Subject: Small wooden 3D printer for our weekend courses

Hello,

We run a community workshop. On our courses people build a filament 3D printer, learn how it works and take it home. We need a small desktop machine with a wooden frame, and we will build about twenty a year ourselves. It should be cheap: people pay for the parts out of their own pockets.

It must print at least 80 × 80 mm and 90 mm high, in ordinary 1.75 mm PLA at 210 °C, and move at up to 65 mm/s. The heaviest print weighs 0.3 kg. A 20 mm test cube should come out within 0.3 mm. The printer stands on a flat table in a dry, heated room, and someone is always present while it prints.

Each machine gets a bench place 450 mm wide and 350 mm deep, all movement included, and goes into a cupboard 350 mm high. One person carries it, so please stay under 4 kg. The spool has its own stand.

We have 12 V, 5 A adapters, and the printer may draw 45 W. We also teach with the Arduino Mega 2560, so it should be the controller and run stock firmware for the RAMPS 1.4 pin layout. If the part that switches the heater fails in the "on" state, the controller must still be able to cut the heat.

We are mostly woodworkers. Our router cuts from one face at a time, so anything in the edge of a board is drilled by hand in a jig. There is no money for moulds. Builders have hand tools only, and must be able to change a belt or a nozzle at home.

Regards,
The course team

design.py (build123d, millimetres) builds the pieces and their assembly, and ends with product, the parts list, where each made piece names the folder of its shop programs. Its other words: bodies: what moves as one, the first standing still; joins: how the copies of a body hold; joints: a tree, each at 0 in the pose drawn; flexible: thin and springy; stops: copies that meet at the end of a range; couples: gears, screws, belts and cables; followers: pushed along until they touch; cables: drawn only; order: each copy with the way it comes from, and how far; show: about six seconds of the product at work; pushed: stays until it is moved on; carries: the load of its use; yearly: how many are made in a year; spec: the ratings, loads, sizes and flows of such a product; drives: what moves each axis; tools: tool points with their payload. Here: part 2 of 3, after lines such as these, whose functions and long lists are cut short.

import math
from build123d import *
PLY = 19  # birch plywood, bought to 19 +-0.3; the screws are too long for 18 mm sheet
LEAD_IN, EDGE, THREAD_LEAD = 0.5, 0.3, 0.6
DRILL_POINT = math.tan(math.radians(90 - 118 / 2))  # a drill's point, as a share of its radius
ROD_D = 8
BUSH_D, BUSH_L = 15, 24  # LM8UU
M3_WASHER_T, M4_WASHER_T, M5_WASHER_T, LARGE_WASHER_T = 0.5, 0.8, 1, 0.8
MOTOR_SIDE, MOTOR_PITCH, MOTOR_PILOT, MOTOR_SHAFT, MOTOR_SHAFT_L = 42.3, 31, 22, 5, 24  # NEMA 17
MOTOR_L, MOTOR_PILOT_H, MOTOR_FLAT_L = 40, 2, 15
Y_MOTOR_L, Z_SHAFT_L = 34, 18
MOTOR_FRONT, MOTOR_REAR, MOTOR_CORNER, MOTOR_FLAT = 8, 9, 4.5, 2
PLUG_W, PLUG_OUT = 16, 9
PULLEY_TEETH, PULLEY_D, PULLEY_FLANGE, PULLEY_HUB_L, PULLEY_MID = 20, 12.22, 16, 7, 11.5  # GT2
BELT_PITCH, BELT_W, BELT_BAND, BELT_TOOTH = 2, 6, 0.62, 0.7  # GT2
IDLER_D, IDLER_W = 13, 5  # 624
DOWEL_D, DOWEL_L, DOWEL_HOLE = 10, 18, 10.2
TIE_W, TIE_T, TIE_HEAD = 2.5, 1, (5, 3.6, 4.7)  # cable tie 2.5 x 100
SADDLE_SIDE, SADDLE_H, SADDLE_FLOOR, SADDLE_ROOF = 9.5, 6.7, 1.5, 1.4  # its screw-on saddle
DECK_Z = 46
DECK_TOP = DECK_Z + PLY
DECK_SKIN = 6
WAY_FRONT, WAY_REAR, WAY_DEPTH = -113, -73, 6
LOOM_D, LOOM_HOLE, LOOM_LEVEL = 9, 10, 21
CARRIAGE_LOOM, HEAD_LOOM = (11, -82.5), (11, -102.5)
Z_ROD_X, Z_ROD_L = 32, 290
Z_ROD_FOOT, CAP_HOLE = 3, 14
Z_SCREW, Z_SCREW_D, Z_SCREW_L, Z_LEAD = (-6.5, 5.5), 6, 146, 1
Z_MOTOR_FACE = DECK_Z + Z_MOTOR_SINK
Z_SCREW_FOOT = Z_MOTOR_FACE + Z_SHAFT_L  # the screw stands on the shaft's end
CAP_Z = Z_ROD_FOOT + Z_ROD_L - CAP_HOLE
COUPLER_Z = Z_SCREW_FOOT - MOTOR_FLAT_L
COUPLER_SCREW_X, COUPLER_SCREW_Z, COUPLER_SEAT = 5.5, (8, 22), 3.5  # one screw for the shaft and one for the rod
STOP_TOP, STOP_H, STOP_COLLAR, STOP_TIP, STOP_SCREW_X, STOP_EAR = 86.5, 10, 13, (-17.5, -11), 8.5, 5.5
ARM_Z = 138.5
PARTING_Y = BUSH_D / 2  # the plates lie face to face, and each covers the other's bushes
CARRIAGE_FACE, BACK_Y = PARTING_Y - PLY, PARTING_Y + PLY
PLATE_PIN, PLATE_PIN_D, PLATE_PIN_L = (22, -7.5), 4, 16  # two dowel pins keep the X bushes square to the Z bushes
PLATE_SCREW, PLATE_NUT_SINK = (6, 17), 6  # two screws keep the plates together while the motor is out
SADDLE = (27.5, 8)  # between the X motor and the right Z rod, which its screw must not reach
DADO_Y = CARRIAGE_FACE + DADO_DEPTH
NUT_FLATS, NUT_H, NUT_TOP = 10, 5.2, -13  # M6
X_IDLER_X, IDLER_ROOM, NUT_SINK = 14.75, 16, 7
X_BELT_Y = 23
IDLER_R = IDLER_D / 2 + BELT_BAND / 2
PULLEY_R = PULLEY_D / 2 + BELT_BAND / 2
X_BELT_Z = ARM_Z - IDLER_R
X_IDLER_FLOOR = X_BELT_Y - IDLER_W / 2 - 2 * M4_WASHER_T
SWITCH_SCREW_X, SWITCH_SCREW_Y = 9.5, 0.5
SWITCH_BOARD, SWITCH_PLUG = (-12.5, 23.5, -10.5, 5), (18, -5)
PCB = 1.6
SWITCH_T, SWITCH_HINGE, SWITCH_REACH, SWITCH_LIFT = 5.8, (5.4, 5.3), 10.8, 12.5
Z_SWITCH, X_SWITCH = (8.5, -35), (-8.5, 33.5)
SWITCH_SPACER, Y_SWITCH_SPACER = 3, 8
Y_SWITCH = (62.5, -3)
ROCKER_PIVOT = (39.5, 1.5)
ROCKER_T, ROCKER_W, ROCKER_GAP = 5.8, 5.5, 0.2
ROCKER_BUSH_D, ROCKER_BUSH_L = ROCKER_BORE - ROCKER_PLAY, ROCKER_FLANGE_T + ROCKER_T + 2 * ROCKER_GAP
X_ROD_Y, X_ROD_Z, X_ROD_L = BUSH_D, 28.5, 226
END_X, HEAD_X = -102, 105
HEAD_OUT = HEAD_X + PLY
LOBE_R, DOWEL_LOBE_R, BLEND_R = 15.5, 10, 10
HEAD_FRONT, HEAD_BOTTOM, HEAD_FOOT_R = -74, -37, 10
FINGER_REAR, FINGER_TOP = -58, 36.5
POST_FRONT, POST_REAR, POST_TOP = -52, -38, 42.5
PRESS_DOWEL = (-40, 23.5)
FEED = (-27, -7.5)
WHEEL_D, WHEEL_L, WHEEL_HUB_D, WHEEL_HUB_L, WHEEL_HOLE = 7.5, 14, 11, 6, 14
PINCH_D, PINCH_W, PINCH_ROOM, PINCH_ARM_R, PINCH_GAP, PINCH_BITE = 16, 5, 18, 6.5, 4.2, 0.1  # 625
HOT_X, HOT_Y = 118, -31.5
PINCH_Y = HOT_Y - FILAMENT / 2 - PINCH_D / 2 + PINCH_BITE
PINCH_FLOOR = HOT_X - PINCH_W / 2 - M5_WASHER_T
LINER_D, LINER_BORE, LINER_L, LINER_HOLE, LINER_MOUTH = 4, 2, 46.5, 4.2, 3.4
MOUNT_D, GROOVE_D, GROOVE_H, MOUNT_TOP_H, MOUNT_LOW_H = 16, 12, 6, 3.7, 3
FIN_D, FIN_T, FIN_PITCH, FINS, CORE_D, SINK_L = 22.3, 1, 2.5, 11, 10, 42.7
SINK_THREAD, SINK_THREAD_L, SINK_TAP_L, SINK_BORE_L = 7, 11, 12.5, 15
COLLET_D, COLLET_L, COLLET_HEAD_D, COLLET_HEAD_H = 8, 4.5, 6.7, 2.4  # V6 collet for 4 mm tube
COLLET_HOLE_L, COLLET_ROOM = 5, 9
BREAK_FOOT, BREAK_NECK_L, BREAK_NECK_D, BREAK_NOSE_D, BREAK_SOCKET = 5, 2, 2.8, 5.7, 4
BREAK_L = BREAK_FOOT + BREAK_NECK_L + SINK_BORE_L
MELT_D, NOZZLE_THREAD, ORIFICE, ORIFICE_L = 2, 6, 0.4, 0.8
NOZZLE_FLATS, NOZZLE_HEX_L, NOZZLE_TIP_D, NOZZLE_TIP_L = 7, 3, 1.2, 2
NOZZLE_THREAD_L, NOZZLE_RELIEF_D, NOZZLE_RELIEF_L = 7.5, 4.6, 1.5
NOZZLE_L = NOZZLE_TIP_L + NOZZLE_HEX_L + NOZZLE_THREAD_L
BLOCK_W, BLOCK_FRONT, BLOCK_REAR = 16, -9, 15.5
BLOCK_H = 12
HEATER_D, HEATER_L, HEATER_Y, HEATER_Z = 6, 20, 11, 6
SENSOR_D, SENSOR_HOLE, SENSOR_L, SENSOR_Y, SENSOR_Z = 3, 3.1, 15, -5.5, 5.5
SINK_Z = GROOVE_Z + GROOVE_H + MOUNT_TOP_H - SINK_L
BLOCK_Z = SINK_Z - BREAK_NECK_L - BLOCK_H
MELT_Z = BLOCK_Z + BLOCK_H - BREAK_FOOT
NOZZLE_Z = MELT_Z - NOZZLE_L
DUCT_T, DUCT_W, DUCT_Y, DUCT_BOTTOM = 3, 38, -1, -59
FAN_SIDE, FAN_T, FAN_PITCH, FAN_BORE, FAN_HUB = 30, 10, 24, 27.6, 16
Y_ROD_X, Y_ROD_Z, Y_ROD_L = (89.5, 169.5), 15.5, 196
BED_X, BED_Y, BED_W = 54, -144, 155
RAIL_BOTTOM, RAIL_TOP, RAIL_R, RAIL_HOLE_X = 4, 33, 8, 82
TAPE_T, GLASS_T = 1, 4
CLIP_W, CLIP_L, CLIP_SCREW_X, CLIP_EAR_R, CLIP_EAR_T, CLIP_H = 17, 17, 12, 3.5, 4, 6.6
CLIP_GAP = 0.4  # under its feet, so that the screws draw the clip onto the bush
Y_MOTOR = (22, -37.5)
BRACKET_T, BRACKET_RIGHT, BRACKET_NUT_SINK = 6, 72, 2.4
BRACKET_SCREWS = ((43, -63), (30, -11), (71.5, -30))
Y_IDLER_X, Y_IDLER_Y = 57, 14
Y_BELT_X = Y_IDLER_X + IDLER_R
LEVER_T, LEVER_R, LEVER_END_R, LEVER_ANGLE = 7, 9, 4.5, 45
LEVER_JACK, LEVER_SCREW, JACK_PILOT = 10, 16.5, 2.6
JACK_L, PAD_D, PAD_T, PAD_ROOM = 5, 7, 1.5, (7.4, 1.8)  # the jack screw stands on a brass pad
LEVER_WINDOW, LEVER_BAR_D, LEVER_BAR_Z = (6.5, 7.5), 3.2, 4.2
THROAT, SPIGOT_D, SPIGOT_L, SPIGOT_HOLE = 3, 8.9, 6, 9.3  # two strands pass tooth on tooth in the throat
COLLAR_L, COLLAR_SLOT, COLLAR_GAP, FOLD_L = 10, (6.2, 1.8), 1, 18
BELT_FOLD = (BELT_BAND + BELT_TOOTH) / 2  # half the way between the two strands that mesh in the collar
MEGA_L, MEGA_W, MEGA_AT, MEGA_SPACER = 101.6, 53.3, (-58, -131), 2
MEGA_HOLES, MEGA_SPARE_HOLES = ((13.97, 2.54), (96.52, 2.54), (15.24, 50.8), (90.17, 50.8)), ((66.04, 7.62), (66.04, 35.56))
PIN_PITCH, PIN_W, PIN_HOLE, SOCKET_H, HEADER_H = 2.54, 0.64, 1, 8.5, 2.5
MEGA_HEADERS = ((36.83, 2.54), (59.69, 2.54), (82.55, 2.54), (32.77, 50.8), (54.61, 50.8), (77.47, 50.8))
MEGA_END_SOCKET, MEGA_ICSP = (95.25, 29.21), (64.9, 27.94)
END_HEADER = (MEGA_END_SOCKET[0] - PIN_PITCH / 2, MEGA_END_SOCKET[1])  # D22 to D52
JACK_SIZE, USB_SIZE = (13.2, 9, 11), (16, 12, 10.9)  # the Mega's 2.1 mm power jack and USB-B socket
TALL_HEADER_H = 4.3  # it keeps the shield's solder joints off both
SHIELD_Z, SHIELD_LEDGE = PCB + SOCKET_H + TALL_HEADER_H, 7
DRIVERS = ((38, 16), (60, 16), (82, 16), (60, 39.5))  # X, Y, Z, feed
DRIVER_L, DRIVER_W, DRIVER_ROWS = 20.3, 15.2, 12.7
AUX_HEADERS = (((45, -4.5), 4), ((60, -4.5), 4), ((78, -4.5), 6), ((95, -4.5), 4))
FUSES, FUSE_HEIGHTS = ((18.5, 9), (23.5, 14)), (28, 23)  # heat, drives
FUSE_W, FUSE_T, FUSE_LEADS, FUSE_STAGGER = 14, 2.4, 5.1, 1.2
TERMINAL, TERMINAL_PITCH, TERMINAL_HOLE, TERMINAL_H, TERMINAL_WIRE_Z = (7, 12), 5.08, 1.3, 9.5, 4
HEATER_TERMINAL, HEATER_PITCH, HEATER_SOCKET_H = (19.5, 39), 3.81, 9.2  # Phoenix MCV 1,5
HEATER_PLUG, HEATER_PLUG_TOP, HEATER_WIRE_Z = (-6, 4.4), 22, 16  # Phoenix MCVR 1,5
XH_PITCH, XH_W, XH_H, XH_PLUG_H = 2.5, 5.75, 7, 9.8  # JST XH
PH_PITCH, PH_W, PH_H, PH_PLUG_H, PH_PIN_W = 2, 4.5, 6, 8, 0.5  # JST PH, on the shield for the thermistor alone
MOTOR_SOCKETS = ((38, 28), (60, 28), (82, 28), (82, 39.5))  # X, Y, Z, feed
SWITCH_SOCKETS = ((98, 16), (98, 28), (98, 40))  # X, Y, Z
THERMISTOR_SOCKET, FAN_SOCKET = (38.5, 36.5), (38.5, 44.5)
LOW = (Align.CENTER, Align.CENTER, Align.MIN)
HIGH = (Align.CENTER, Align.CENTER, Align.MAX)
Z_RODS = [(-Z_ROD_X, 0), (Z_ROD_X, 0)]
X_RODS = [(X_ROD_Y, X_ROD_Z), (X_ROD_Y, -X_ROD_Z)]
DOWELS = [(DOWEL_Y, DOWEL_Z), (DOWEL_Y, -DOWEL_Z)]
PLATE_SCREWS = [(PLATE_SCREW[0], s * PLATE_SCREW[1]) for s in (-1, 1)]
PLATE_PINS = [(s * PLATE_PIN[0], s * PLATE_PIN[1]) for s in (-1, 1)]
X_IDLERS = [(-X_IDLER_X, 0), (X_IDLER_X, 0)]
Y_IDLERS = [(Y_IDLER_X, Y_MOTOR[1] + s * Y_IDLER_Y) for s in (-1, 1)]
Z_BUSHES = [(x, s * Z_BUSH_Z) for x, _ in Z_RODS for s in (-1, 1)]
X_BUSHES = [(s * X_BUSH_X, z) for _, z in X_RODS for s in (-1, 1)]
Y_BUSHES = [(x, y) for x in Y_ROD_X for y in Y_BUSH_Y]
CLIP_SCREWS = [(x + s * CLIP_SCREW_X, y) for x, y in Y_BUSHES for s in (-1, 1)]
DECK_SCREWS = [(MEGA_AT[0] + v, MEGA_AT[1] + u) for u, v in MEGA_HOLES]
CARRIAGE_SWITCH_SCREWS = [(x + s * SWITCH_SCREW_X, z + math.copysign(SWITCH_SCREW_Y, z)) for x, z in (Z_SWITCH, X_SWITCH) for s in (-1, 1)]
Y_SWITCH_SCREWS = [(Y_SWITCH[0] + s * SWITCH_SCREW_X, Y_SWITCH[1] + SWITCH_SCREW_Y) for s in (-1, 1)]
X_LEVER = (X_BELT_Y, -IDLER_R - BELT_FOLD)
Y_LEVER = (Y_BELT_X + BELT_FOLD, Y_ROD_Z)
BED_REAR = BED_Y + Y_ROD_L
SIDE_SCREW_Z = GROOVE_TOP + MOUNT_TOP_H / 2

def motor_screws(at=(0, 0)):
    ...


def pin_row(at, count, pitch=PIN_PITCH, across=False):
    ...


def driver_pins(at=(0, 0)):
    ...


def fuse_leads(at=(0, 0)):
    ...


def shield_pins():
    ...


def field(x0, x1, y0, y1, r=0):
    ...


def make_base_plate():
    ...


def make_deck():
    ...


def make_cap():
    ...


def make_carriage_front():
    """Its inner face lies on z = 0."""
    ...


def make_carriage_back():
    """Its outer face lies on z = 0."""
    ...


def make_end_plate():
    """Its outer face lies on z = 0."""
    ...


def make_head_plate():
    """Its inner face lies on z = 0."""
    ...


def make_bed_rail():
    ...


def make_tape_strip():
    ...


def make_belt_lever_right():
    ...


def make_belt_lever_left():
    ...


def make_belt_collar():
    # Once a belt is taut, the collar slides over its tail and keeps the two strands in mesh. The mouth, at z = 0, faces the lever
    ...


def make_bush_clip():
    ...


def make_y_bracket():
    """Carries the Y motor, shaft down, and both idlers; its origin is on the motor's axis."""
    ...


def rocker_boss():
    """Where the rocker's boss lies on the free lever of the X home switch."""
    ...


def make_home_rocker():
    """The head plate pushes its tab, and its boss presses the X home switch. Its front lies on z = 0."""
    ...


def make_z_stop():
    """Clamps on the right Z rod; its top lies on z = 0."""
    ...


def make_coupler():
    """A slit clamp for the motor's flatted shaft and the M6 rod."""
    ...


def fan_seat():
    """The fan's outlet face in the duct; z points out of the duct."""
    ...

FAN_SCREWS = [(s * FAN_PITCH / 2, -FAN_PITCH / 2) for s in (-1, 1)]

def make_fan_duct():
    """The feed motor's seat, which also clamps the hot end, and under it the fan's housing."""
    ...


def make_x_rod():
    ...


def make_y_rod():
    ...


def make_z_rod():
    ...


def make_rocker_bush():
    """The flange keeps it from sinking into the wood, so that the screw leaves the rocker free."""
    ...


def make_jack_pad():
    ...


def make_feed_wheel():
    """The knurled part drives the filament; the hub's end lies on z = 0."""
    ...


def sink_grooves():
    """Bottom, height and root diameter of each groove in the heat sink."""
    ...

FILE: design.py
def make_heat_sink():
    with BuildPart() as sink:
        Cylinder(MOUNT_D / 2, SINK_L, align=LOW)
        chamfer(sink.edges().group_by(Axis.Z)[-1], EDGE)
        Cylinder(FIN_D / 2, FIN_T + (FINS - 1) * FIN_PITCH, align=LOW)
        with BuildSketch(Plane.XZ):
            for z, high, root in sink_grooves():
                with Locations((root / 2, z)):
                    Rectangle(FIN_D, high, align=Align.MIN)
        revolve(axis=Axis.Z, mode=Mode.SUBTRACT)
        with Locations(Pos(Z=SINK_L)):
            CounterBoreHole(LINER_HOLE / 2, COLLET_D / 2, COLLET_HOLE_L)  # reamed
        Cylinder(SINK_THREAD / 2, SINK_TAP_L, align=LOW, mode=Mode.SUBTRACT)  # M7 x 1
        Cylinder((SINK_THREAD - 1) / 2, SINK_BORE_L, align=LOW, mode=Mode.SUBTRACT)
    return sink.part


def make_heat_break():
    """Its nose tightens against the floor of the heat sink's bore, its foot against the nozzle."""
    with BuildPart() as tube:
        Cylinder(NOZZLE_THREAD / 2, BREAK_FOOT, align=LOW)  # M6
        with Locations(Pos(Z=BREAK_FOOT + BREAK_NECK_L)):
            Cylinder(SINK_THREAD / 2, SINK_THREAD_L, align=LOW)  # M7 x 1
        ends = tube.edges().filter_by(GeomType.CIRCLE).sort_by(Axis.Z)
        chamfer([ends[0], ends[-1]], THREAD_LEAD)
        Cylinder(BREAK_NECK_D / 2, BREAK_L, align=LOW)
        with Locations(Pos(Z=BREAK_L)):
            Cylinder(BREAK_NOSE_D / 2, SINK_BORE_L - SINK_THREAD_L, align=HIGH)
            CounterBoreHole(MELT_D / 2, LINER_HOLE / 2, BREAK_SOCKET)
    return tube.part


def make_nozzle():
    """Its tip lies on z = 0."""
    shoulder, r, tip, relief = NOZZLE_TIP_L + NOZZLE_HEX_L, NOZZLE_THREAD / 2, NOZZLE_TIP_D / 2, NOZZLE_RELIEF_D / 2
    with BuildPart() as nozzle:
        with BuildSketch(Plane.XY.offset(NOZZLE_TIP_L)):
            RegularPolygon(NOZZLE_FLATS / 2, 6, major_radius=False)
        extrude(amount=NOZZLE_HEX_L)
        with BuildSketch(Plane.XZ):
            Polygon((0, 0), (tip, 0), (tip + NOZZLE_TIP_L, NOZZLE_TIP_L), (relief, shoulder), (relief, shoulder + NOZZLE_RELIEF_L), (r, shoulder + NOZZLE_RELIEF_L),
                    (r, NOZZLE_L - THREAD_LEAD), (r - THREAD_LEAD, NOZZLE_L), (0, NOZZLE_L), align=None)  # M6
        revolve(axis=Axis.Z)
        with BuildSketch(Plane.XZ):
            Polygon((0, 0), (ORIFICE / 2, 0), (ORIFICE / 2, ORIFICE_L), (MELT_D / 2, ORIFICE_L + (MELT_D - ORIFICE) / 2 * DRILL_POINT), (MELT_D / 2, NOZZLE_L), (0, NOZZLE_L), align=None)
        revolve(axis=Axis.Z, mode=Mode.SUBTRACT)
    return nozzle.part


def make_heater_block():
    """Its origin is on the nozzle's axis, in its underside."""
    with BuildPart() as block:
        extrude(field(-BLOCK_W / 2, BLOCK_W / 2, BLOCK_FRONT, BLOCK_REAR), BLOCK_H)
        with Locations(Location((0, 0, 0), (0, 180, 0))):
            Hole(NOZZLE_THREAD / 2)  # M6
            for y, z in ((HEATER_Y, HEATER_Z), (SENSOR_Y, SENSOR_Z)):
                with Locations((0, y)):
                    Cylinder(1.5, z, align=HIGH, mode=Mode.SUBTRACT)  # M3 set screws
        with Locations(Location((BLOCK_W / 2, HEATER_Y, HEATER_Z), (0, 90, 0))):
            Hole(HEATER_D / 2)
        with Locations(Location((BLOCK_W / 2, SENSOR_Y, SENSOR_Z), (0, 90, 0))):
            Hole(SENSOR_HOLE / 2)
    return block.part


def make_liner():
    with BuildPart() as liner:
        Cylinder(LINER_D / 2, LINER_L, align=LOW)
        with Locations(Pos(Z=LINER_L)):
            CounterSinkHole(LINER_BORE / 2, LINER_MOUTH / 2, counter_sink_angle=90)
    return liner.part


def shield_outline():
    return field(0, MEGA_L, -SHIELD_LEDGE, MEGA_W, 1)


def make_shield():
    """The driver shield's bare board; its headers fit the Arduino Mega 2560."""
    with BuildPart() as board:
        extrude(shield_outline(), PCB)
        with Locations(*shield_pins()):
            Hole(PIN_HOLE / 2)
        with Locations(*pin_row(TERMINAL, 4, TERMINAL_PITCH, True), *pin_row(HEATER_TERMINAL, 2, HEATER_PITCH, True)):
            Hole(TERMINAL_HOLE / 2)
    return board.part


# ================================================================ Bought pieces
def screw(d, length, head_d, head_h, drive):
    """drive: a key's size, or "cross"."""
    with BuildPart() as part:
        Cylinder(head_d / 2, head_h, align=LOW)
        fillet(part.edges().group_by(Axis.Z)[-1], head_h * (0.6 if head_h < head_d / 2 else 0.1))
        Cylinder(d / 2, length, align=HIGH)
        chamfer(part.edges().group_by(Axis.Z)[0], d * 0.12)
        with BuildSketch(Plane.XY.offset(head_h)):
            if drive == "cross":
                Rectangle(d, d / 4)
                Rectangle(d / 4, d)
            else:
                RegularPolygon(drive / 2, 6, major_radius=False)
        extrude(amount=-head_h * 0.55, mode=Mode.SUBTRACT)
    return part.part


def pan_screw(length):
    return screw(3, length, 5.6, 2.4, "cross")


def tapping_screw(length):
    return screw(2.9, length, 5.5, 2.4, "cross")


def countersunk_screw(length):
    with BuildPart() as part:
        Cone(1.5, 3.36, 1.86, align=HIGH)
        Cylinder(1.5, length, align=HIGH)
        with BuildSketch():
            RegularPolygon(1, 6, major_radius=False)
        extrude(amount=-1.3, mode=Mode.SUBTRACT)
    return part.part


def grub_screw(length):
    with BuildPart() as part:
        Cylinder(1.5, length, align=HIGH)
        chamfer(part.edges().group_by(Axis.Z)[0], 0.35)
        with BuildSketch():
            RegularPolygon(0.75, 6, major_radius=False)
        extrude(amount=-1.5, mode=Mode.SUBTRACT)
    return part.part


def nut(d, flats, high):
    with BuildPart() as part:
        with BuildSketch():
            RegularPolygon(flats / 2, 6, major_radius=False)
            Circle(d / 2, mode=Mode.SUBTRACT)
        extrude(amount=high)
    return part.part


def lock_nut(d, flats, body, high):
    with BuildPart() as part:
        add(nut(d, flats, body))
        Cylinder(0.47 * flats, high, align=LOW)
        chamfer(part.edges().group_by(Axis.Z)[-1].sort_by(SortBy.LENGTH)[-1], 0.4)
        Hole(d / 2)
    return part.part


def cable_tie(saddle=False):
    """Drawn tight round a loom along z, with its head at +y; a saddle lies at -y."""
    r, half = LOOM_D / 2, SADDLE_SIDE / 2
    with BuildSketch() as bundle:
        Circle(r)
        if saddle:
            Polygon((r, 0), (-r, 0), (-half, -r), (-half, -r - SADDLE_ROOF), (half, -r - SADDLE_ROOF), (half, -r), align=None)
    with BuildPart() as tie:
        extrude(offset(bundle.sketch, TIE_T, mode=Mode.PRIVATE), TIE_W / 2, both=True)
        with Locations((0, r)):
            Box(*TIE_HEAD, align=(Align.CENTER, Align.MIN, Align.CENTER))
        extrude(bundle.sketch, TIE_W, both=True, mode=Mode.SUBTRACT)
    return tie.part


def make_tie_saddle():
    with BuildPart() as saddle:
        extrude(field(-SADDLE_SIDE / 2, SADDLE_SIDE / 2, -SADDLE_SIDE / 2, SADDLE_SIDE / 2, 1), SADDLE_H)
        with Locations(Pos(Z=SADDLE_H)):
            CounterBoreHole(1.6, 3, SADDLE_H - SADDLE_FLOOR)
        with Locations(Pos(Z=SADDLE_H - SADDLE_ROOF)):
            Box(SADDLE_SIDE, TIE_W + 1, TIE_T + 0.3, align=HIGH, mode=Mode.SUBTRACT)
    return saddle.part


def ring(bore, outside, high):
    with BuildPart() as part:
        Cylinder(outside / 2, high, align=LOW)
        Hole(bore / 2)
    return part.part


def make_plate_pin():
    with BuildPart() as pin:
        Cylinder(PLATE_PIN_D / 2, PLATE_PIN_L, align=LOW)
        chamfer(pin.edges().filter_by(GeomType.CIRCLE), PLATE_PIN_D / 10)
    return pin.part


def make_liner_collet():
    # Its sleeve is pressed into the heat sink, whose top is z = 0. The toothed insert and the clip that locks it on the liner are drawn as one with it
    with BuildPart() as collet:
        Cylinder(COLLET_D / 2 + 0.02, COLLET_L, align=HIGH)
        chamfer(collet.edges().group_by(Axis.Z)[0], EDGE)
        Cylinder(COLLET_HEAD_D / 2, COLLET_HEAD_H, align=LOW)
        Hole(LINER_D / 2 - 0.02)
    return collet.part


def bearing_outer(inner, outside, wide):
    with BuildPart() as part:
        Cylinder(outside / 2, wide, align=LOW)
        with Locations(Pos(Z=0), Pos(Z=wide)):
            Cylinder(outside / 2 - 1.2, 0.6, mode=Mode.SUBTRACT)
        Hole(inner / 2 + 0.05)
    return part.part


def make_threaded_rod():
    with BuildPart() as rod:
        Cylinder(Z_SCREW_D / 2, Z_SCREW_L, align=HIGH)
        chamfer(rod.edges().filter_by(GeomType.CIRCLE), 0.6)
    return rod.part


def make_linear_bush():
    with BuildPart() as bush:
        Cylinder(BUSH_D / 2, BUSH_L)
        chamfer(bush.edges().filter_by(GeomType.CIRCLE), 0.3)
        with BuildSketch(Plane.XZ):
            with Locations((BUSH_D / 2, 8.2), (BUSH_D / 2, -8.2)):
                Rectangle(0.7, 1.1)  # grooves for retaining rings
            with Locations((0, BUSH_L / 2), (0, -BUSH_L / 2)):
                Rectangle(6.1, 0.9, align=(Align.MIN, Align.CENTER))  # the end seals lie inside the sleeve
        revolve(axis=Axis.Z, mode=Mode.SUBTRACT)
        Hole(ROD_D / 2 + 0.02)
    return bush.part


def make_furniture_bolt(length):
    with BuildPart() as bolt:
        Cylinder(14.5 / 2, 2, align=LOW)
        chamfer(bolt.edges().sort_by(Axis.Z)[-1], 0.9, 1.6)
        Cylinder(3, length, align=HIGH)
        chamfer(bolt.edges().sort_by(Axis.Z)[0], 0.6)
        with BuildSketch(Plane.XY.offset(2)):
            RegularPolygon(2, 6, major_radius=False)
        extrude(amount=-2.6, mode=Mode.SUBTRACT)
    return bolt.part


def make_cross_dowel():
    """Its plain end lies on z = 0; the bolt comes along x."""
    with BuildPart() as dowel:
        Cylinder(DOWEL_D / 2, DOWEL_L, align=LOW)
        chamfer(dowel.edges().filter_by(GeomType.CIRCLE), 0.5)
        with Locations(Location((0, 0, DOWEL_L / 2), (0, 90, 0))):
            Hole(3)
        with Locations(Pos(Z=DOWEL_L)):
            Box(DOWEL_D, 1.5, 3, mode=Mode.SUBTRACT)
    return dowel.part


def motor_section(corner):
    with BuildSketch() as section:
        Rectangle(MOTOR_SIDE, MOTOR_SIDE)
        chamfer(section.vertices(), corner)
    return section.sketch


def make_motor_caps(length):
    """The flange lies on z = 0, the shaft points to +z and the plug to -y."""
    with BuildPart() as caps:
        extrude(motor_section(MOTOR_CORNER), -MOTOR_FRONT)
        Cylinder(MOTOR_PILOT / 2, MOTOR_PILOT_H, align=LOW)
        with Locations(*motor_screws()):
            Cylinder(1.5, 4.5, align=HIGH, mode=Mode.SUBTRACT)
        extrude(Pos(Z=-length) * motor_section(MOTOR_CORNER), MOTOR_REAR)
        with Locations((0, -MOTOR_SIDE / 2, -length)):
            Box(PLUG_W, 4, MOTOR_REAR, align=(Align.CENTER, Align.MAX, Align.MIN))
        Hole(MOTOR_SHAFT / 2 + 0.05)
        with Locations(Pos(Z=-length)):
            Cylinder(4.3, 3, align=LOW, mode=Mode.SUBTRACT)
            with Locations(*motor_screws()):
                Cylinder(3, 2.5, align=LOW, mode=Mode.SUBTRACT)
    return caps.part


def make_motor_stator(length):
    with BuildPart() as stator:
        extrude(Pos(Z=-MOTOR_FRONT) * motor_section(MOTOR_CORNER + 1.5), MOTOR_FRONT + MOTOR_REAR - length)
        Hole(13)
    return stator.part


def make_motor_rotor(length, shaft=MOTOR_SHAFT_L):
    with BuildPart() as rotor:
        with Locations(Pos(Z=shaft)):
            Cylinder(MOTOR_SHAFT / 2, shaft + length - 2, align=HIGH)
        chamfer(rotor.edges().group_by(Axis.Z)[-1], 0.3)
        with Locations((0, MOTOR_FLAT, shaft)):
            Box(MOTOR_SHAFT, 1, MOTOR_FLAT_L, align=(Align.CENTER, Align.MIN, Align.MAX), mode=Mode.SUBTRACT)
        with Locations(Pos(Z=-MOTOR_FRONT - 0.5)):
            Cylinder(12.8, length - MOTOR_FRONT - MOTOR_REAR - 1, align=HIGH)
    return rotor.part


def make_motor_screws(length):
    with BuildPart() as heads:
        with Locations(*[(x, y, 2.5 - length) for x, y in motor_screws()]):
            Cylinder(2.6, 2.1, align=HIGH)
        fillet(heads.edges().group_by(Axis.Z)[0], 1)
        with Locations(*[(x, y, -length) for x, y in motor_screws()]):
            Box(3, 0.7, 3, mode=Mode.SUBTRACT)
            Box(0.7, 3, 3, mode=Mode.SUBTRACT)
    return heads.part


def make_motor_plug(length):
    """A keyed JST PH plug in its socket."""
    with BuildPart() as plug:
        with Locations((0, -MOTOR_SIDE / 2 - 4, MOTOR_REAR / 2 - length)):
            Box(PLUG_W - 0.5, PLUG_OUT - 6, 6, align=(Align.CENTER, Align.MAX, Align.CENTER))
            Box(PLUG_W - 2.2, PLUG_OUT - 4, 4.5, align=(Align.CENTER, Align.MAX, Align.CENTER))
    return plug.part


def make_pulley():
    """The hub's end lies on z = 0; the set screws point along x and y."""
    with BuildPart() as pulley:
        Cylinder(PULLEY_FLANGE / 2, PULLEY_HUB_L + 1, align=LOW)
        with BuildSketch(Plane.XY.offset(PULLEY_HUB_L + 1)):
            Circle(PULLEY_D / 2)
            with PolarLocations(PULLEY_D / 2 - 0.1, PULLEY_TEETH):
                Circle(0.66, mode=Mode.SUBTRACT)
        extrude(amount=BELT_W + 1)
        with Locations(Pos(Z=PULLEY_HUB_L + BELT_W + 2)):
            Cylinder(PULLEY_FLANGE / 2, 1, align=LOW)
        Hole(MOTOR_SHAFT / 2)
        with Locations(*[Location((0, 0, PULLEY_HUB_L / 2), turn) for turn in ((0, 90, 0), (-90, 0, 0))]):
            Cylinder(1.5, PULLEY_FLANGE, align=LOW, mode=Mode.SUBTRACT)
    return pulley.part


# Each belt is one open length in an omega. Its bight stays at the pulley while its run travels, so each is drawn as a piece.
def belt_tooth():
    with BuildSketch() as tooth:
        Polygon((-0.6, -0.2), (-0.27, -BELT_BAND / 2 - BELT_TOOTH), (0.27, -BELT_BAND / 2 - BELT_TOOTH), (0.6, -0.2), align=None)
    return tooth.sketch


def belt_bight(idler, rise):
    """From y = 0 round the idlers at x = -idler and idler, and over the pulley at y = rise."""
    wrap = math.asin((PULLEY_R + IDLER_R) / math.hypot(idler, rise - IDLER_R)) + math.atan2(rise - IDLER_R, idler)
    s, c = math.sin(wrap), math.cos(wrap)
    with BuildPart() as bight:
        with BuildSketch():
            with BuildLine() as line:
                up = TangentArc((-idler, 0), (IDLER_R * s - idler, IDLER_R * (1 - c)), tangent=(1, 0))
                free = Line(up @ 1, (-PULLEY_R * s, rise + PULLEY_R * c))
                TangentArc(free @ 1, (0, rise + PULLEY_R), tangent=free % 1)
            trace(line.edges(), line_width=BELT_BAND)
            path = line.wire()
            for k in range(int(path.length / BELT_PITCH)):
                t = 1 - k * BELT_PITCH / path.length
                add(Location(path @ t, math.degrees(math.atan2((path % t).Y, (path % t).X))) * belt_tooth())
            mirror(about=Plane.YZ)
            with Locations((0, BELT_BAND / 2)):
                Rectangle(4 * idler, 4, align=(Align.CENTER, Align.MAX), mode=Mode.SUBTRACT)
        extrude(amount=BELT_W / 2, both=True)
    return bight.part


def belt_run(left, right):
    # Along x from one lever's seat to the other's. It is drawn on under the bight
    loop, half = LEVER_BAR_D / 2 + BELT_TOOTH + BELT_BAND, BELT_FOLD + BELT_BAND / 2
    with BuildPart() as run:
        with BuildSketch():
            with Locations(((left + right) / 2, 0)):
                Rectangle(right - left - 2 * FOLD_L, BELT_BAND)
                with GridLocations(BELT_PITCH, 0, int((right - left - 2 * FOLD_L) / BELT_PITCH), 1):
                    add(belt_tooth())
            for way, end in ((-1, left), (1, right)):
                with Locations((end, -BELT_FOLD)):  # the fold: two strands in mesh, and the loop round the lever's bar
                    bar = way * LEVER_BAR_Z
                    fold = [(-way * FOLD_L, -half), (-way * 0.5, -half), (bar - way * 1.7, 0.55 - loop), (bar - way * 1.7, loop - 0.55), (-way * 0.5, half), (-way * FOLD_L, half)]
                    Polygon(*fold[::way], align=None)
                    with Locations((bar, 0)):
                        Circle(loop)
                        Circle(LEVER_BAR_D / 2, mode=Mode.SUBTRACT)
        extrude(amount=BELT_W / 2, both=True)
    return run.part


def make_glass():
    with BuildPart() as glass:
        extrude(field(0, BED_W, 0, Y_ROD_L, 2), GLASS_T)
        chamfer(glass.edges().group_by(Axis.Z)[-1], 0.5)
    return glass.part


def make_switch_board():
    """The switch lies on its top, z = 0, with the lever at +y."""
    with BuildPart() as board:
        extrude(field(*SWITCH_BOARD, 1), -PCB)
        with Locations(*[(s * SWITCH_SCREW_X, SWITCH_SCREW_Y) for s in (-1, 1)]):
            Hole(1.6)
    return board.part


def make_switch_case():
    with BuildPart() as case:
        extrude(field(-6.4, 6.4, -1.5, 5, 0.4), SWITCH_T)
        with Locations((*SWITCH_HINGE, SWITCH_T / 2)):
            Cylinder(0.65, 3.4, mode=Mode.SUBTRACT)
    return case.part


def make_switch_lever():
    with BuildPart() as lever:
        with Locations(Location((*SWITCH_HINGE, SWITCH_T / 2), (0, 0, 180 - SWITCH_LIFT))):
            Cylinder(0.6, 3.2)
            Box(SWITCH_REACH, 0.3, 3.2, align=(Align.MIN, Align.CENTER, Align.CENTER))
    return lever.part


def make_switch_plug():
    """A keyed JST XH plug in its socket."""
    with BuildPart() as plug:
        with Locations(SWITCH_PLUG):
            Box(9, 10, 5.8, align=LOW)
    return plug.part


def make_fan_frame():
    with BuildPart() as frame:
        with BuildSketch():
            RectangleRounded(FAN_SIDE, FAN_SIDE, 2.5)
            Circle(FAN_BORE / 2, mode=Mode.SUBTRACT)
            with GridLocations(FAN_PITCH, FAN_PITCH, 2, 2):
                Circle(1.6, mode=Mode.SUBTRACT)
        extrude(amount=FAN_T)
        with BuildSketch():
            Circle(FAN_HUB / 2)
            with PolarLocations(FAN_HUB / 2 + 3, 3, 90):
                Rectangle(7, 2)
        extrude(amount=1.8)
        Cylinder(1.5, 6, align=LOW)
    return frame.part


def make_fan_rotor():
    with BuildPart() as rotor:
        with PolarLocations(FAN_HUB / 2 + 2, 7):
            with Locations(Location((0, 0, 5.8), (42, 0, 0))):
                Box(5.4, 8, 0.7)
        with Locations(Pos(Z=2.2)):
            Cylinder(FAN_HUB / 2, FAN_T - 2.7, align=LOW)
            Cylinder(1.55, 4, align=LOW, mode=Mode.SUBTRACT)
    return rotor.part


def cartridge(d, length):
    with BuildPart() as rod:
        Cylinder(d / 2, length, align=LOW)
        chamfer(rod.edges().sort_by(Axis.Z)[0], 0.3)
    return rod.part


def make_controller_board():
    with BuildPart() as board:
        extrude(field(0, MEGA_L, 0, MEGA_W, 1), PCB)
        with Locations(*MEGA_HOLES, *MEGA_SPARE_HOLES):
            Hole(1.6)
    return board.part


def make_controller_sockets():
    with BuildPart() as sockets:
        with Locations(Pos(Z=PCB)):
            with Locations(*MEGA_HEADERS):
                Box(8 * PIN_PITCH, PIN_PITCH, SOCKET_H, align=LOW)
            with Locations(MEGA_END_SOCKET):
                Box(2 * PIN_PITCH, 18 * PIN_PITCH, SOCKET_H, align=LOW)
            with Locations(MEGA_ICSP):
                Box(2 * PIN_PITCH, 3 * PIN_PITCH, HEADER_H, align=LOW)
            with Locations((4.6, 7.6)):
                Box(*JACK_SIZE, align=LOW)
            with Locations((55, 27)):
                Box(14, 14, 1.2, align=LOW)  # processor
        with Locations(Location((-2, 7.6, PCB + 6.5), (0, -90, 0))):
            Cylinder(3.1, 9, align=HIGH, mode=Mode.SUBTRACT)
            Cylinder(1, 9, align=HIGH)
        with Locations(*[(x, y, PCB + SOCKET_H) for row in (*[pin_row(at, 8) for at in MEGA_HEADERS], pin_row(END_HEADER, 16, across=True)) for x, y in row]):
            Box(PIN_W - 0.04, PIN_W - 0.04, 6.5, align=HIGH, mode=Mode.SUBTRACT)  # sprung contacts
    return sockets.part


def make_controller_metal():
    """The USB-B socket, and the soldered pins on the underside."""
    with BuildPart() as metal:
        with Locations((1.8, 38.1, PCB)):
            Box(*USB_SIZE, align=LOW)
        with BuildSketch(Plane((-6.2, 38.1, PCB + 5.4), (0, 1, 0), (1, 0, 0))) as mouth:
            Rectangle(8.5, 7.8)
            chamfer(mouth.vertices().group_by(Axis.Y)[-1], 1.5)
            Rectangle(5.6, 3.2, mode=Mode.SUBTRACT)
        extrude(amount=9, mode=Mode.SUBTRACT)
        double_rows = [pin_row(at, count, across=True) for middle, count in ((MEGA_END_SOCKET, 18), (MEGA_ICSP, 3)) for at in pin_row(middle, 2)]
        with Locations(*[p for row in (*[pin_row(at, 8) for at in MEGA_HEADERS], *double_rows) for p in row]):
            Cone(0.35, 0.85, 1.4, align=HIGH)
    return metal.part


def pin_header(count, high=HEADER_H):
    """It stands on the board's top, z = 0."""
    with BuildPart() as header:
        Box(count * PIN_PITCH, PIN_PITCH, high, align=LOW)
        with Locations(*[(x, y, -PCB - 1.2) for x, y in pin_row((0, 0), count)]):
            Box(PIN_W, PIN_W, PCB + 1.2 + high + 6, align=LOW)
    return header.part


def make_driver_sockets():
    with BuildPart() as sockets:
        with GridLocations(0, DRIVER_ROWS, 1, 2):
            Box(DRIVER_L, 2.5, SOCKET_H + HEADER_H, align=LOW)
        with Locations(*driver_pins()):
            Box(PIN_W, PIN_W, PCB + 1.2, align=HIGH)
    return sockets.part


def make_driver_board():
    with BuildPart() as board:
        with Locations(Pos(Z=SOCKET_H + HEADER_H)):
            Box(DRIVER_L, DRIVER_W, PCB, align=LOW)
            Box(5, 5, PCB + 1, align=LOW)
    return board.part


def make_driver_sink():
    with BuildPart() as sink:
        with Locations(Pos(Z=SOCKET_H + HEADER_H + PCB + 1)):
            Box(9, 9, 1.2, align=LOW)
            with GridLocations(0, 2, 1, 5):
                Box(9, 1, 5, align=LOW)
    return sink.part


def make_fuse(high):
    with BuildPart() as fuse:
        with BuildSketch(Plane.YZ):
            with Locations((0, high / 2)):
                RectangleRounded(FUSE_W, high, 2)
        extrude(amount=FUSE_T / 2, both=True)
        with Locations(*fuse_leads()):
            Cylinder(0.4, PCB + 1.2, align=HIGH)
    return fuse.part


def terminal(count, reach):
    """Wires go in from -x; the clamp screws are on top."""
    poles = pin_row((0, 0), count, TERMINAL_PITCH, True)
    with BuildPart() as block:
        extrude(field(-reach, 3.5, -count * TERMINAL_PITCH / 2, count * TERMINAL_PITCH / 2), TERMINAL_H)
        with Locations(*[Location((-reach, y, TERMINAL_WIRE_Z), (0, -90, 0)) for _, y in poles]):
            Box(3.4, 3, 4, align=HIGH, mode=Mode.SUBTRACT)
        with Locations(*[(4 - reach, y, TERMINAL_H) for _, y in poles]):
            Hole(1.8, 2)
        with Locations(*poles):
            Cylinder(0.5, PCB + 1.2, align=HIGH)
    return block.part


def make_heater_terminal():
    """A keyed socket with its plug in it; the plug is wired in the hand, and its wires leave toward -x."""
    poles = pin_row((0, 0), 2, HEATER_PITCH, True)
    with BuildPart() as block:
        extrude(field(-4.25, 3, -HEATER_PITCH - 0.7, HEATER_PITCH + 0.7), HEATER_SOCKET_H)
        extrude(Pos(Z=HEATER_SOCKET_H) * field(*HEATER_PLUG, -HEATER_PITCH - 0.4, HEATER_PITCH + 0.4), HEATER_PLUG_TOP - HEATER_SOCKET_H)
        with Locations(*[Location((HEATER_PLUG[0], y, HEATER_WIRE_Z), (0, -90, 0)) for _, y in poles]):
            Box(2.8, 2.6, 4, align=HIGH, mode=Mode.SUBTRACT)
        with Locations(*[(HEATER_PLUG[0] + 4, y, HEATER_PLUG_TOP) for _, y in poles]):
            Hole(1.4, 2)
        with Locations(*poles):
            Cylinder(0.5, PCB + 1.2, align=HIGH)
    return block.part


def xh_socket(count):
    """A keyed JST XH socket with its plug in it."""
    with BuildPart() as socket:
        Box(count * XH_PITCH + 2.4, XH_W, XH_H, align=LOW)
        Box(count * XH_PITCH + 0.7, XH_W - 1.6, XH_PLUG_H, align=LOW)
        with Locations(*pin_row((0, 0), count, XH_PITCH)):
            Box(PIN_W, PIN_W, PCB + 1.2, align=HIGH)
    return socket.part


def make_thermistor_socket():
    """A keyed JST PH socket with its plug in it; no other plug on the shield fits it."""
    with BuildPart() as socket:
        Box(2 * PH_PITCH + 1.9, PH_W, PH_H, align=LOW)
        Box(2 * PH_PITCH + 0.7, PH_W - 1.2, PH_PLUG_H, align=LOW)
        with Locations(*pin_row((0, 0), 2, PH_PITCH)):
            Box(PH_PIN_W, PH_PIN_W, PCB + 1.2, align=HIGH)
    return socket.part


# ================================================================ Where things lie
PX, NX, PY, NY, PZ, NZ = (1, 0, 0), (-1, 0, 0), (0, 1, 0), (0, -1, 0), (0, 0, 1), (0, 0, -1)


def place(at, z=PZ, x=None):
    """A piece's origin at a point, with its z and x along the given ways."""
    return Location(Plane(at, x or (PY if abs(z[0]) > 0.9 else PX), z))


def front(at, y):
    """A point of the carriage's drawing, at depth y."""
    return at[0], y, ARM_Z + at[1]


def side(at, x):
    """A point of the arm plates' drawing, at x."""
    return x, at[0], ARM_Z + at[1]


X_MOTOR_AT = place(front((0, 0), DADO_Y), PY, NZ)
Y_MOTOR_AT = place((*Y_MOTOR, PLY + BRACKET_T), NZ, NX)
Z_MOTOR_AT = place((*Z_SCREW, Z_MOTOR_FACE))
FEED_MOTOR_AT = place(side(FEED, HEAD_OUT + DUCT_T), NX, PZ)
LONG_MOTORS = [X_MOTOR_AT, FEED_MOTOR_AT]
PULLEYS = [place(front((0, 0), X_BELT_Y - PULLEY_MID), PY, NZ), place((*Y_MOTOR, Y_ROD_Z - PULLEY_MID))]
WHEEL_AT = place(side(FEED, HOT_X + 3 - WHEEL_L), PX, NZ)
IDLERS = [*[place(front(at, X_BELT_Y - IDLER_W / 2), PY) for at in X_IDLERS], *[place((*at, PLY - M4_WASHER_T), NZ) for at in Y_IDLERS]]
PINCH_AT = place(side((PINCH_Y, FEED[1]), PINCH_FLOOR + M5_WASHER_T), PX)
DUCT_AT = place(side(FEED, HEAD_OUT), PX)
FAN_ON = DUCT_AT * Location(fan_seat())
BLOCK_AT = Pos(HOT_X, HOT_Y, BLOCK_Z)
MEGA_ON = place((*MEGA_AT, DECK_TOP - DECK_SKIN - MEGA_SPACER), NZ, PY)
SHIELD_ON = MEGA_ON * Pos(Z=SHIELD_Z)
PARTS_ON = SHIELD_ON * Pos(Z=PCB)
SWITCH_Y = DADO_Y - SWITCH_SPACER - PCB
SWITCHES = [place(front(X_SWITCH, SWITCH_Y), NY, PX), place((*Y_SWITCH, PLY + Y_SWITCH_SPACER), NZ, NX), place(front(Z_SWITCH, SWITCH_Y), NY, NX)]
ROCKER_AT = place(front(ROCKER_PIVOT, CARRIAGE_FACE - ROCKER_BUSH_L + ROCKER_GAP), NY)
RIGHT_LEVERS = [place(side(X_LEVER, END_X), NX, NY), place((Y_LEVER[0], BED_REAR, Y_LEVER[1]), PY, PZ)]
LEFT_LEVERS = [place(side(X_LEVER, HEAD_OUT), PX, PY), place((Y_LEVER[0], BED_Y, Y_LEVER[1]), NY, NZ)]

LEVER_ARMS = [at * Rot(Z=90 - hand * LEVER_ANGLE) for hand, levers in ((1, RIGHT_LEVERS), (-1, LEFT_LEVERS)) for at in levers]
X_BELT_AT, Y_BELT_AT = place((0, X_BELT_Y, X_BELT_Z), NY), place((Y_BELT_X, Y_MOTOR[1], Y_ROD_Z), PZ, PY)
COUPLER_AT = Pos(*Z_SCREW, COUPLER_Z) * Rot(Z=90)
STOP_AT = Pos(Z_ROD_X, 0, STOP_TOP)
TIED_AT = front(SADDLE, CARRIAGE_FACE - SADDLE_H - LOOM_D / 2)
BOLT_X = (END_X + DOWEL_L / 2, HEAD_OUT - DOWEL_L / 2)
HEAD_TIES = [(x, (FINGER_REAR + POST_FRONT) / 2, z) for x, z in ((HEAD_X - 3, 155), (HEAD_OUT + 3, 149))]  # on the head loom, one at each face of the plate, the first's head behind it and the second's below

if __name__ == "__main__":
    caps, stator, rotor, case_screws, plug = (make(MOTOR_L) for make in (make_motor_caps, make_motor_stator, make_motor_rotor, make_motor_screws, make_motor_plug))
    bush, rail, tape, clip, pulley, dowel = make_linear_bush(), make_bed_rail(), make_tape_strip(), make_bush_clip(), make_pulley(), make_cross_dowel()
    x_rod, y_rod, z_rod, right_lever, left_lever = make_x_rod(), make_y_rod(), make_z_rod(), make_belt_lever_right(), make_belt_lever_left()
    switch_board, switch_case, switch_lever, switch_plug = make_switch_board(), make_switch_case(), make_switch_lever(), make_switch_plug()
    collar, pad, plate_pin = make_belt_collar(), make_jack_pad(), make_plate_pin()
    driver_sockets, driver_board, driver_sink = make_driver_sockets(), make_driver_board(), make_driver_sink()
    header, tall_header, socket = {n: pin_header(n) for n in (4, 6)}, pin_header(8, TALL_HEADER_H), {n: xh_socket(n) for n in (2, 3, 4)}
    pan = {n: pan_screw(n) for n in (12, 16, 18, 20, 25, 30, 35)}
    tapping = {n: tapping_screw(n) for n in (9.5, 13, 19)}
    grub = {n: grub_screw(n) for n in (3, 4, 5)}
    m3_nut, m3_lock_nut, m4_lock_nut, tie = nut(3, 5.5, 2.4), lock_nut(3, 5.5, 2.4, 4), lock_nut(4, 7, 3.2, 5), cable_tie()
    m3_washer, m4_washer, m5_washer, large_washer = ring(3.2, 7, M3_WASHER_T), ring(4.3, 9, M4_WASHER_T), ring(5.3, 10, M5_WASHER_T), ring(3.2, 9, LARGE_WASHER_T)
    spacer = {n: ring(3.2, 6, n) for n in (MEGA_SPACER, SWITCH_SPACER, Y_SWITCH_SPACER)}
    idler_inner, idler_outer, idler_screw = ring(4, 6.9, IDLER_W), bearing_outer(6.9, IDLER_D, IDLER_W), screw(4, 16, 7.6, 2.2, 2.5)
    rod_bolt, sunk_screw = make_furniture_bolt(35), countersunk_screw(10)
    assembly = Compound(children=[
        Pos(0, 0, 0) * make_base_plate(),  # Base plate-1
        Pos(0, 0, DECK_Z) * make_deck(),  # Deck-1
        *[Pos(*at, Z_ROD_FOOT) * z_rod for at in Z_RODS],  # Z rod
        Pos(0, 0, CAP_Z) * make_cap(),  # Cap-1
        *[at * caps for at in LONG_MOTORS],  # Motor caps
        *[at * stator for at in LONG_MOTORS],  # Motor stator
        *[at * rotor for at in LONG_MOTORS],  # Motor rotor
        *[at * case_screws for at in LONG_MOTORS],  # Motor case screws
        *[at * plug for at in LONG_MOTORS],  # Motor plug
        Z_MOTOR_AT * caps,  # Z motor caps-1
        Z_MOTOR_AT * stator,  # Z motor stator-1
        Z_MOTOR_AT * Rot(Z=90) * make_motor_rotor(MOTOR_L, Z_SHAFT_L),  # Z motor rotor-1
        Z_MOTOR_AT * case_screws,  # Z motor case screws-1
        Z_MOTOR_AT * plug,  # Z motor plug-1
        *[Pos(*at, DECK_TOP) * m3_washer for at in motor_screws(Z_SCREW)[2:]],  # Z motor washer
        *[Pos(*at, DECK_TOP + M3_WASHER_T) * pan[20] for at in motor_screws(Z_SCREW)[2:]],  # Z motor screw
        COUPLER_AT * make_coupler(),  # Coupler-1
        *[COUPLER_AT * place((COUPLER_SCREW_X, COUPLER_SEAT, z), PY) * pan[12] for z in COUPLER_SCREW_Z],  # Coupler screw
        *[COUPLER_AT * place((COUPLER_SCREW_X, -COUPLER_SEAT, z), NY, PZ) * m3_lock_nut for z in COUPLER_SCREW_Z],  # Coupler nut
        Pos(*Z_SCREW, Z_SCREW_FOOT + Z_SCREW_L) * make_threaded_rod(),  # Z screw-1
        STOP_AT * make_z_stop(),  # Z stop-1
        STOP_AT * place((STOP_SCREW_X, STOP_EAR, -STOP_H / 2), PY) * pan[12],  # Stop screw-1
        place(front((0, 0), PARTING_Y), NY) * make_carriage_front(),  # Carriage front-1
        place(front((0, 0), BACK_Y), NY) * make_carriage_back(),  # Carriage back-1
        *[place(front(at, 0)) * bush for at in Z_BUSHES],  # Linear bush
        *[place(front(at, X_ROD_Y), PX) * bush for at in X_BUSHES],  # Linear bush
        *[place((*at, Y_ROD_Z), PY) * bush for at in Y_BUSHES],  # Linear bush
        place((*Z_SCREW, ARM_Z + NUT_TOP - NUT_H), PZ, PY) * nut(Z_SCREW_D, NUT_FLATS, NUT_H),  # Z nut-1
        *[place(front(at, PARTING_Y - PLATE_PIN_L / 2), PY) * plate_pin for at in PLATE_PINS],  # Plate pin
        *[place(front(at, BACK_Y), PY) * large_washer for at in (*motor_screws(), *PLATE_SCREWS)],  # Carriage washer
        *[place(front(at, BACK_Y + LARGE_WASHER_T), PY) * pan[35] for at in motor_screws()],  # Carriage screw
        *[place(front(at, BACK_Y + LARGE_WASHER_T), PY) * pan[30] for at in PLATE_SCREWS],  # Plate screw
        *[place(front(at, DADO_Y + PLATE_NUT_SINK), NY, PZ) * m3_lock_nut for at in PLATE_SCREWS],  # Plate nut
        place(front(SADDLE, CARRIAGE_FACE), NY) * make_tie_saddle(),  # Tie saddle-1
        place(front(SADDLE, CARRIAGE_FACE - SADDLE_FLOOR), NY) * tapping[9.5],  # Saddle screw-1
        place(TIED_AT, PZ, NX) * cable_tie(saddle=True),  # Saddle tie-1
        *[place((*at, DECK_Z + WAY_DEPTH - TIE_HEAD[2] / 2), PZ, NY) * tie for at in (CARRIAGE_LOOM, HEAD_LOOM)],  # Loom tie
        *[place(at, Vector(HEAD_TIES[1]) - Vector(HEAD_TIES[0]), NY) * Rot(Z=turn) * tie for at, turn in zip(HEAD_TIES, (90, 0))],  # Loom tie
        *[at * pulley for at in PULLEYS],  # Pulley
        *[at * place((0, MOTOR_FLAT + 5, PULLEY_HUB_L / 2), PY) * grub[5] for at in PULLEYS],  # Pulley screw
        *[at * place((MOTOR_SHAFT / 2 + 5, 0, PULLEY_HUB_L / 2), PX) * grub[5] for at in PULLEYS],  # Pulley screw
        *[at * idler_inner for at in IDLERS],  # Idler inner ring
        *[at * idler_outer for at in IDLERS],  # Idler outer ring
        *[at * Pos(Z=-M4_WASHER_T) * m4_washer for at in IDLERS],  # Idler washer
        *[place(front(at, X_IDLER_FLOOR), PY) * m4_washer for at in X_IDLERS],  # Idler washer
        *[at * Pos(Z=IDLER_W) * idler_screw for at in IDLERS],  # Idler screw
        *[place(front(at, PARTING_Y + NUT_SINK), NY, PZ) * m4_lock_nut for at in X_IDLERS],  # Idler nut
        *[Pos(*at, PLY + BRACKET_T - BRACKET_NUT_SINK) * m4_lock_nut for at in Y_IDLERS],  # Idler nut
        *[at * switch_board for at in SWITCHES],  # Switch board
        *[at * switch_case for at in SWITCHES],  # Switch case
        *[at * switch_lever for at in SWITCHES],  # Switch lever
        *[at * switch_plug for at in SWITCHES],  # Switch plug
        *[place(front(at, DADO_Y), NY) * spacer[SWITCH_SPACER] for at in CARRIAGE_SWITCH_SCREWS],  # Switch spacer
        *[place(front(at, SWITCH_Y), NY) * tapping[13] for at in CARRIAGE_SWITCH_SCREWS],  # Switch screw
        *[Pos(*at, PLY) * spacer[Y_SWITCH_SPACER] for at in Y_SWITCH_SCREWS],  # Y switch spacer
        *[Pos(*at, PLY + Y_SWITCH_SPACER + PCB) * tapping[19] for at in Y_SWITCH_SCREWS],  # Y switch screw
        ROCKER_AT * make_home_rocker(),  # Home rocker-1
        place(front(ROCKER_PIVOT, CARRIAGE_FACE), NY) * make_rocker_bush(),  # Rocker bush-1
        place(front(ROCKER_PIVOT, CARRIAGE_FACE - ROCKER_BUSH_L), NY) * tapping[19],  # Pivot screw-1
        ROCKER_AT * Pos(*rocker_boss()) * pan[18],  # Rocker screw-1
        *[place(side(at, END_X), PX) * x_rod for at in X_RODS],  # X rod
        place(side((0, 0), END_X), PX) * make_end_plate(),  # End plate-1
        place(side((0, 0), HEAD_X), PX) * make_head_plate(),  # Head plate-1
        *[place(side(at, END_X), PX) * dowel for at in DOWELS],  # Cross dowel
        *[place(side(at, HEAD_OUT), NX) * dowel for at in (*DOWELS, PRESS_DOWEL)],  # Cross dowel
        *[place(side((X_ROD_Y + LOBE_R, z), x), PY) * rod_bolt for x in BOLT_X for _, z in DOWELS],  # Rod bolt
        place(side((HEAD_FRONT, PRESS_DOWEL[1]), BOLT_X[1]), NY) * make_furniture_bolt(40),  # Pressure bolt-1
        PINCH_AT * ring(5, 8.5, PINCH_W),  # Pinch inner ring-1
        PINCH_AT * bearing_outer(8.5, PINCH_D, PINCH_W),  # Pinch outer ring-1
        PINCH_AT * Pos(Z=PINCH_W) * screw(5, 25, 9.5, 2.75, 3),  # Pinch screw-1
        *[place(side((PINCH_Y, FEED[1]), x), PX) * m5_washer for x in (PINCH_FLOOR, HEAD_X - M5_WASHER_T)],  # Pinch washer
        place(side((PINCH_Y, FEED[1]), HEAD_X - M5_WASHER_T), NX) * lock_nut(5, 8, 4.7, 6.2),  # Pinch nut-1
        WHEEL_AT * make_feed_wheel(),  # Feed wheel-1
        WHEEL_AT * place((0, MOTOR_FLAT + 4, WHEEL_HUB_L / 2), PY) * grub[4],  # Wheel screw-1
        *[place(side(at, HEAD_X), NX) * pan[25] for at in motor_screws(FEED)],  # Feed motor screw
        place(side((HOT_Y, SIDE_SCREW_Z), HOT_X - MOUNT_D / 2 - 12), NX) * pan[12],  # Hot end screw-1
        Pos(HOT_X, HOT_Y, SINK_Z) * make_heat_sink(),  # Heat sink-1
        Pos(HOT_X, HOT_Y, MELT_Z) * make_heat_break(),  # Heat break-1
        Pos(HOT_X, HOT_Y, NOZZLE_Z) * make_nozzle(),  # Nozzle-1
        Pos(HOT_X, HOT_Y, SINK_Z + SINK_BORE_L - BREAK_SOCKET) * make_liner(),  # Liner-1
        Pos(HOT_X, HOT_Y, SINK_Z + SINK_L) * make_liner_collet(),  # Liner collet-1
        BLOCK_AT * make_heater_block(),  # Heater block-1
        BLOCK_AT * place((-HEATER_L / 2, HEATER_Y, HEATER_Z), PX) * cartridge(HEATER_D, HEATER_L),  # Heater-1
        BLOCK_AT * place((BLOCK_W / 2 - SENSOR_L, SENSOR_Y, SENSOR_Z), PX) * cartridge(SENSOR_D, SENSOR_L),  # Thermistor-1
        BLOCK_AT * place((0, HEATER_Y, HEATER_Z - HEATER_D / 2 - 3), NZ) * grub[3],  # Heater screw-1
        BLOCK_AT * place((0, SENSOR_Y, SENSOR_Z - SENSOR_D / 2 - 3), NZ) * grub[3],  # Thermistor screw-1
        DUCT_AT * make_fan_duct(),  # Fan duct-1
        FAN_ON * make_fan_frame(),  # Fan frame-1
        FAN_ON * make_fan_rotor(),  # Fan rotor-1
        *[FAN_ON * Pos(*at, FAN_T) * pan[16] for at in FAN_SCREWS],  # Fan screw
        *[at * right_lever for at in RIGHT_LEVERS],  # Belt lever right
        *[at * left_lever for at in LEFT_LEVERS],  # Belt lever left
        *[at * Pos(LEVER_SCREW, 0, LEVER_T) * tapping[19] for at in LEVER_ARMS],  # Lever screw
        *[at * Pos(LEVER_JACK, 0, PAD_T + JACK_L) * grub[JACK_L] for at in LEVER_ARMS],  # Jack screw
        *[at * Pos(LEVER_JACK, 0) * pad for at in LEVER_ARMS],  # Jack pad
        *[at * Pos(Z=-SPIGOT_L - COLLAR_GAP) * collar for at in (*RIGHT_LEVERS, *LEFT_LEVERS)],  # Belt collar
        X_BELT_AT * belt_run(END_X, HEAD_OUT),  # X belt run-1
        X_BELT_AT * belt_bight(X_IDLER_X, IDLER_R),  # X belt bight-1
        Y_BELT_AT * belt_run(BED_Y - Y_MOTOR[1], BED_REAR - Y_MOTOR[1]),  # Y belt run-1
        Y_BELT_AT * belt_bight(Y_IDLER_Y, Y_BELT_X - Y_MOTOR[0]),  # Y belt bight-1
        Pos(*Y_MOTOR, PLY) * make_y_bracket(),  # Y bracket-1
        *[Pos(*at, PLY + BRACKET_T) * tapping[19] for at in BRACKET_SCREWS],  # Bracket screw
        Y_MOTOR_AT * make_motor_caps(Y_MOTOR_L),  # Y motor caps-1
        Y_MOTOR_AT * make_motor_stator(Y_MOTOR_L),  # Y motor stator-1
        Y_MOTOR_AT * make_motor_rotor(Y_MOTOR_L),  # Y motor rotor-1
        Y_MOTOR_AT * make_motor_screws(Y_MOTOR_L),  # Y motor case screws-1
        Y_MOTOR_AT * make_motor_plug(Y_MOTOR_L),  # Y motor plug-1
        *[place((*at, PLY), NZ) * sunk_screw for at in motor_screws(Y_MOTOR)],  # Y motor screw
        *[Pos(*at, PLY + CLIP_GAP) * clip for at in Y_BUSHES],  # Bush clip
        *[Pos(*at, PLY + CLIP_GAP + CLIP_EAR_T) * tapping[19] for at in CLIP_SCREWS],  # Clip screw
        *[place((x, BED_Y, Y_ROD_Z), PY) * y_rod for x in Y_ROD_X],  # Y rod
        *[place((BED_X, y, 0), NY) * rail for y in (BED_Y + PLY, BED_REAR)],  # Bed rail
        *[Pos(BED_X, y, RAIL_TOP) * tape for y in (BED_Y, BED_REAR - PLY)],  # Tape strip
        Pos(BED_X, BED_Y, RAIL_TOP + TAPE_T) * make_glass(),  # Glass-1
        MEGA_ON * make_controller_board(),  # Controller board-1
        MEGA_ON * make_controller_sockets(),  # Controller sockets-1
        MEGA_ON * make_controller_metal(),  # Controller USB socket-1
        *[Pos(*at, DECK_TOP) * pan[20] for at in DECK_SCREWS[:3]],  # Controller screw
        *[MEGA_ON * Pos(*at, -MEGA_SPACER) * spacer[MEGA_SPACER] for at in MEGA_HOLES[:3]],  # Controller spacer
        *[MEGA_ON * Pos(*at, PCB) * Rot(Z=90) * m3_nut for at in MEGA_HOLES[:3]],  # Controller nut
        SHIELD_ON * make_shield(),  # Shield-1
        *[SHIELD_ON * place((*at, 0), NZ) * tall_header for at in MEGA_HEADERS],  # Shield header
        SHIELD_ON * place((*END_HEADER, 0), NZ, PY) * pin_header(16, TALL_HEADER_H),  # End header-1
        *[PARTS_ON * Pos(*at) * header[n] for at, n in AUX_HEADERS if n == 4],  # Short header
        *[PARTS_ON * Pos(*at) * header[n] for at, n in AUX_HEADERS if n == 6],  # Long header
        *[PARTS_ON * Pos(*at) * driver_sockets for at in DRIVERS],  # Driver sockets
        *[PARTS_ON * Pos(*at) * driver_board for at in DRIVERS],  # Driver board
        *[PARTS_ON * Pos(*at) * driver_sink for at in DRIVERS],  # Driver sink
        PARTS_ON * Pos(*FUSES[0]) * make_fuse(FUSE_HEIGHTS[0]),  # Fuse-1
        PARTS_ON * Pos(*FUSES[1]) * make_fuse(FUSE_HEIGHTS[1]),  # Drive fuse-1
        PARTS_ON * Pos(*TERMINAL) * terminal(4, 12),  # Power terminal-1
        PARTS_ON * Pos(*HEATER_TERMINAL) * make_heater_terminal(),  # Heater terminal-1
        *[PARTS_ON * Pos(*at) * socket[4] for at in MOTOR_SOCKETS],  # Motor socket
        *[PARTS_ON * Pos(*at) * Rot(Z=90) * socket[3] for at in SWITCH_SOCKETS],  # Switch socket
        PARTS_ON * Pos(*THERMISTOR_SOCKET) * make_thermistor_socket(),  # Thermistor socket-1
        PARTS_ON * Pos(*FAN_SOCKET) * socket[2],  # Fan socket-1
    ])


# ================================================================ The product
def copies(name, *numbers):
    return [f"{name}-{n}" for n in numbers or (1,)]


def made(name, material, finish, **more):
    return {name: {"folder": name.lower().replace(" ", "_"), "material": material, "finish": finish, **more}}


def unit(bought, *parts):
    """The parts of one bought unit: (name, material, finish, grams, threads)."""
    return {name: {"bought": bought, "material": material, "finish": finish, "grams": grams, **({"threads": threads} if threads else {})} for name, material, finish, grams, *threads in parts}


def thread(male, d, pitch, start, end):
    return {"male": male, "d": d, "pitch": pitch, "from": list(start), "to": list(end)}


def stepper(name, bought, stator_grams, rotor_grams):
    tapped = [thread(False, 3, 0.5, (*at, 0), (*at, -4.5)) for at in motor_screws()]
    return unit(bought, (f"{name} caps", "die-cast aluminium", "aluminium", 53, *tapped), (f"{name} stator", "laminated steel", "black paint", stator_grams), (f"{name} rotor", "steel", "ground steel", rotor_grams),
                (f"{name} case screws", "steel", "zinc steel", 1.2), (f"{name} plug", "PA6", "white plastic", 1))


def motor(name, n):
    return [f"{name} {part}-{n}" for part in ("caps", "stator", "rotor", "case screws", "plug")]


def fixed(parts):
    return [p for p in parts if "rotor" not in p and "lever" not in p]


def switch(n):
    return [f"Switch {part}-{n}" for part in ("board", "case", "lever", "plug")]


def hinge(name, on, at, **more):
    """A hinge about the z of a place."""
    return {"name": name, "type": "hinge", "on": on, "moves": name, "at": list(at.position), "axis": list(Plane(at).z_dir), **more}


def stepper_torques(holding, rated_amps, set_amps):
    """A stepper's peak and running torque, N m, on a microstepping driver that is set to a peak current."""
    peak = holding * set_amps / (math.sqrt(2) * rated_amps)
    return peak, 0.68 * peak


def drive(joint, name, n, torques, gain, speed):
    peak, rated = (float(f"{torque * gain:.2g}") for torque in torques)
    return {"joint": joint, "by": [f"{name} stator-{n}", f"{name} rotor-{n}"], "rated": rated, "peak": peak, "speed": speed}
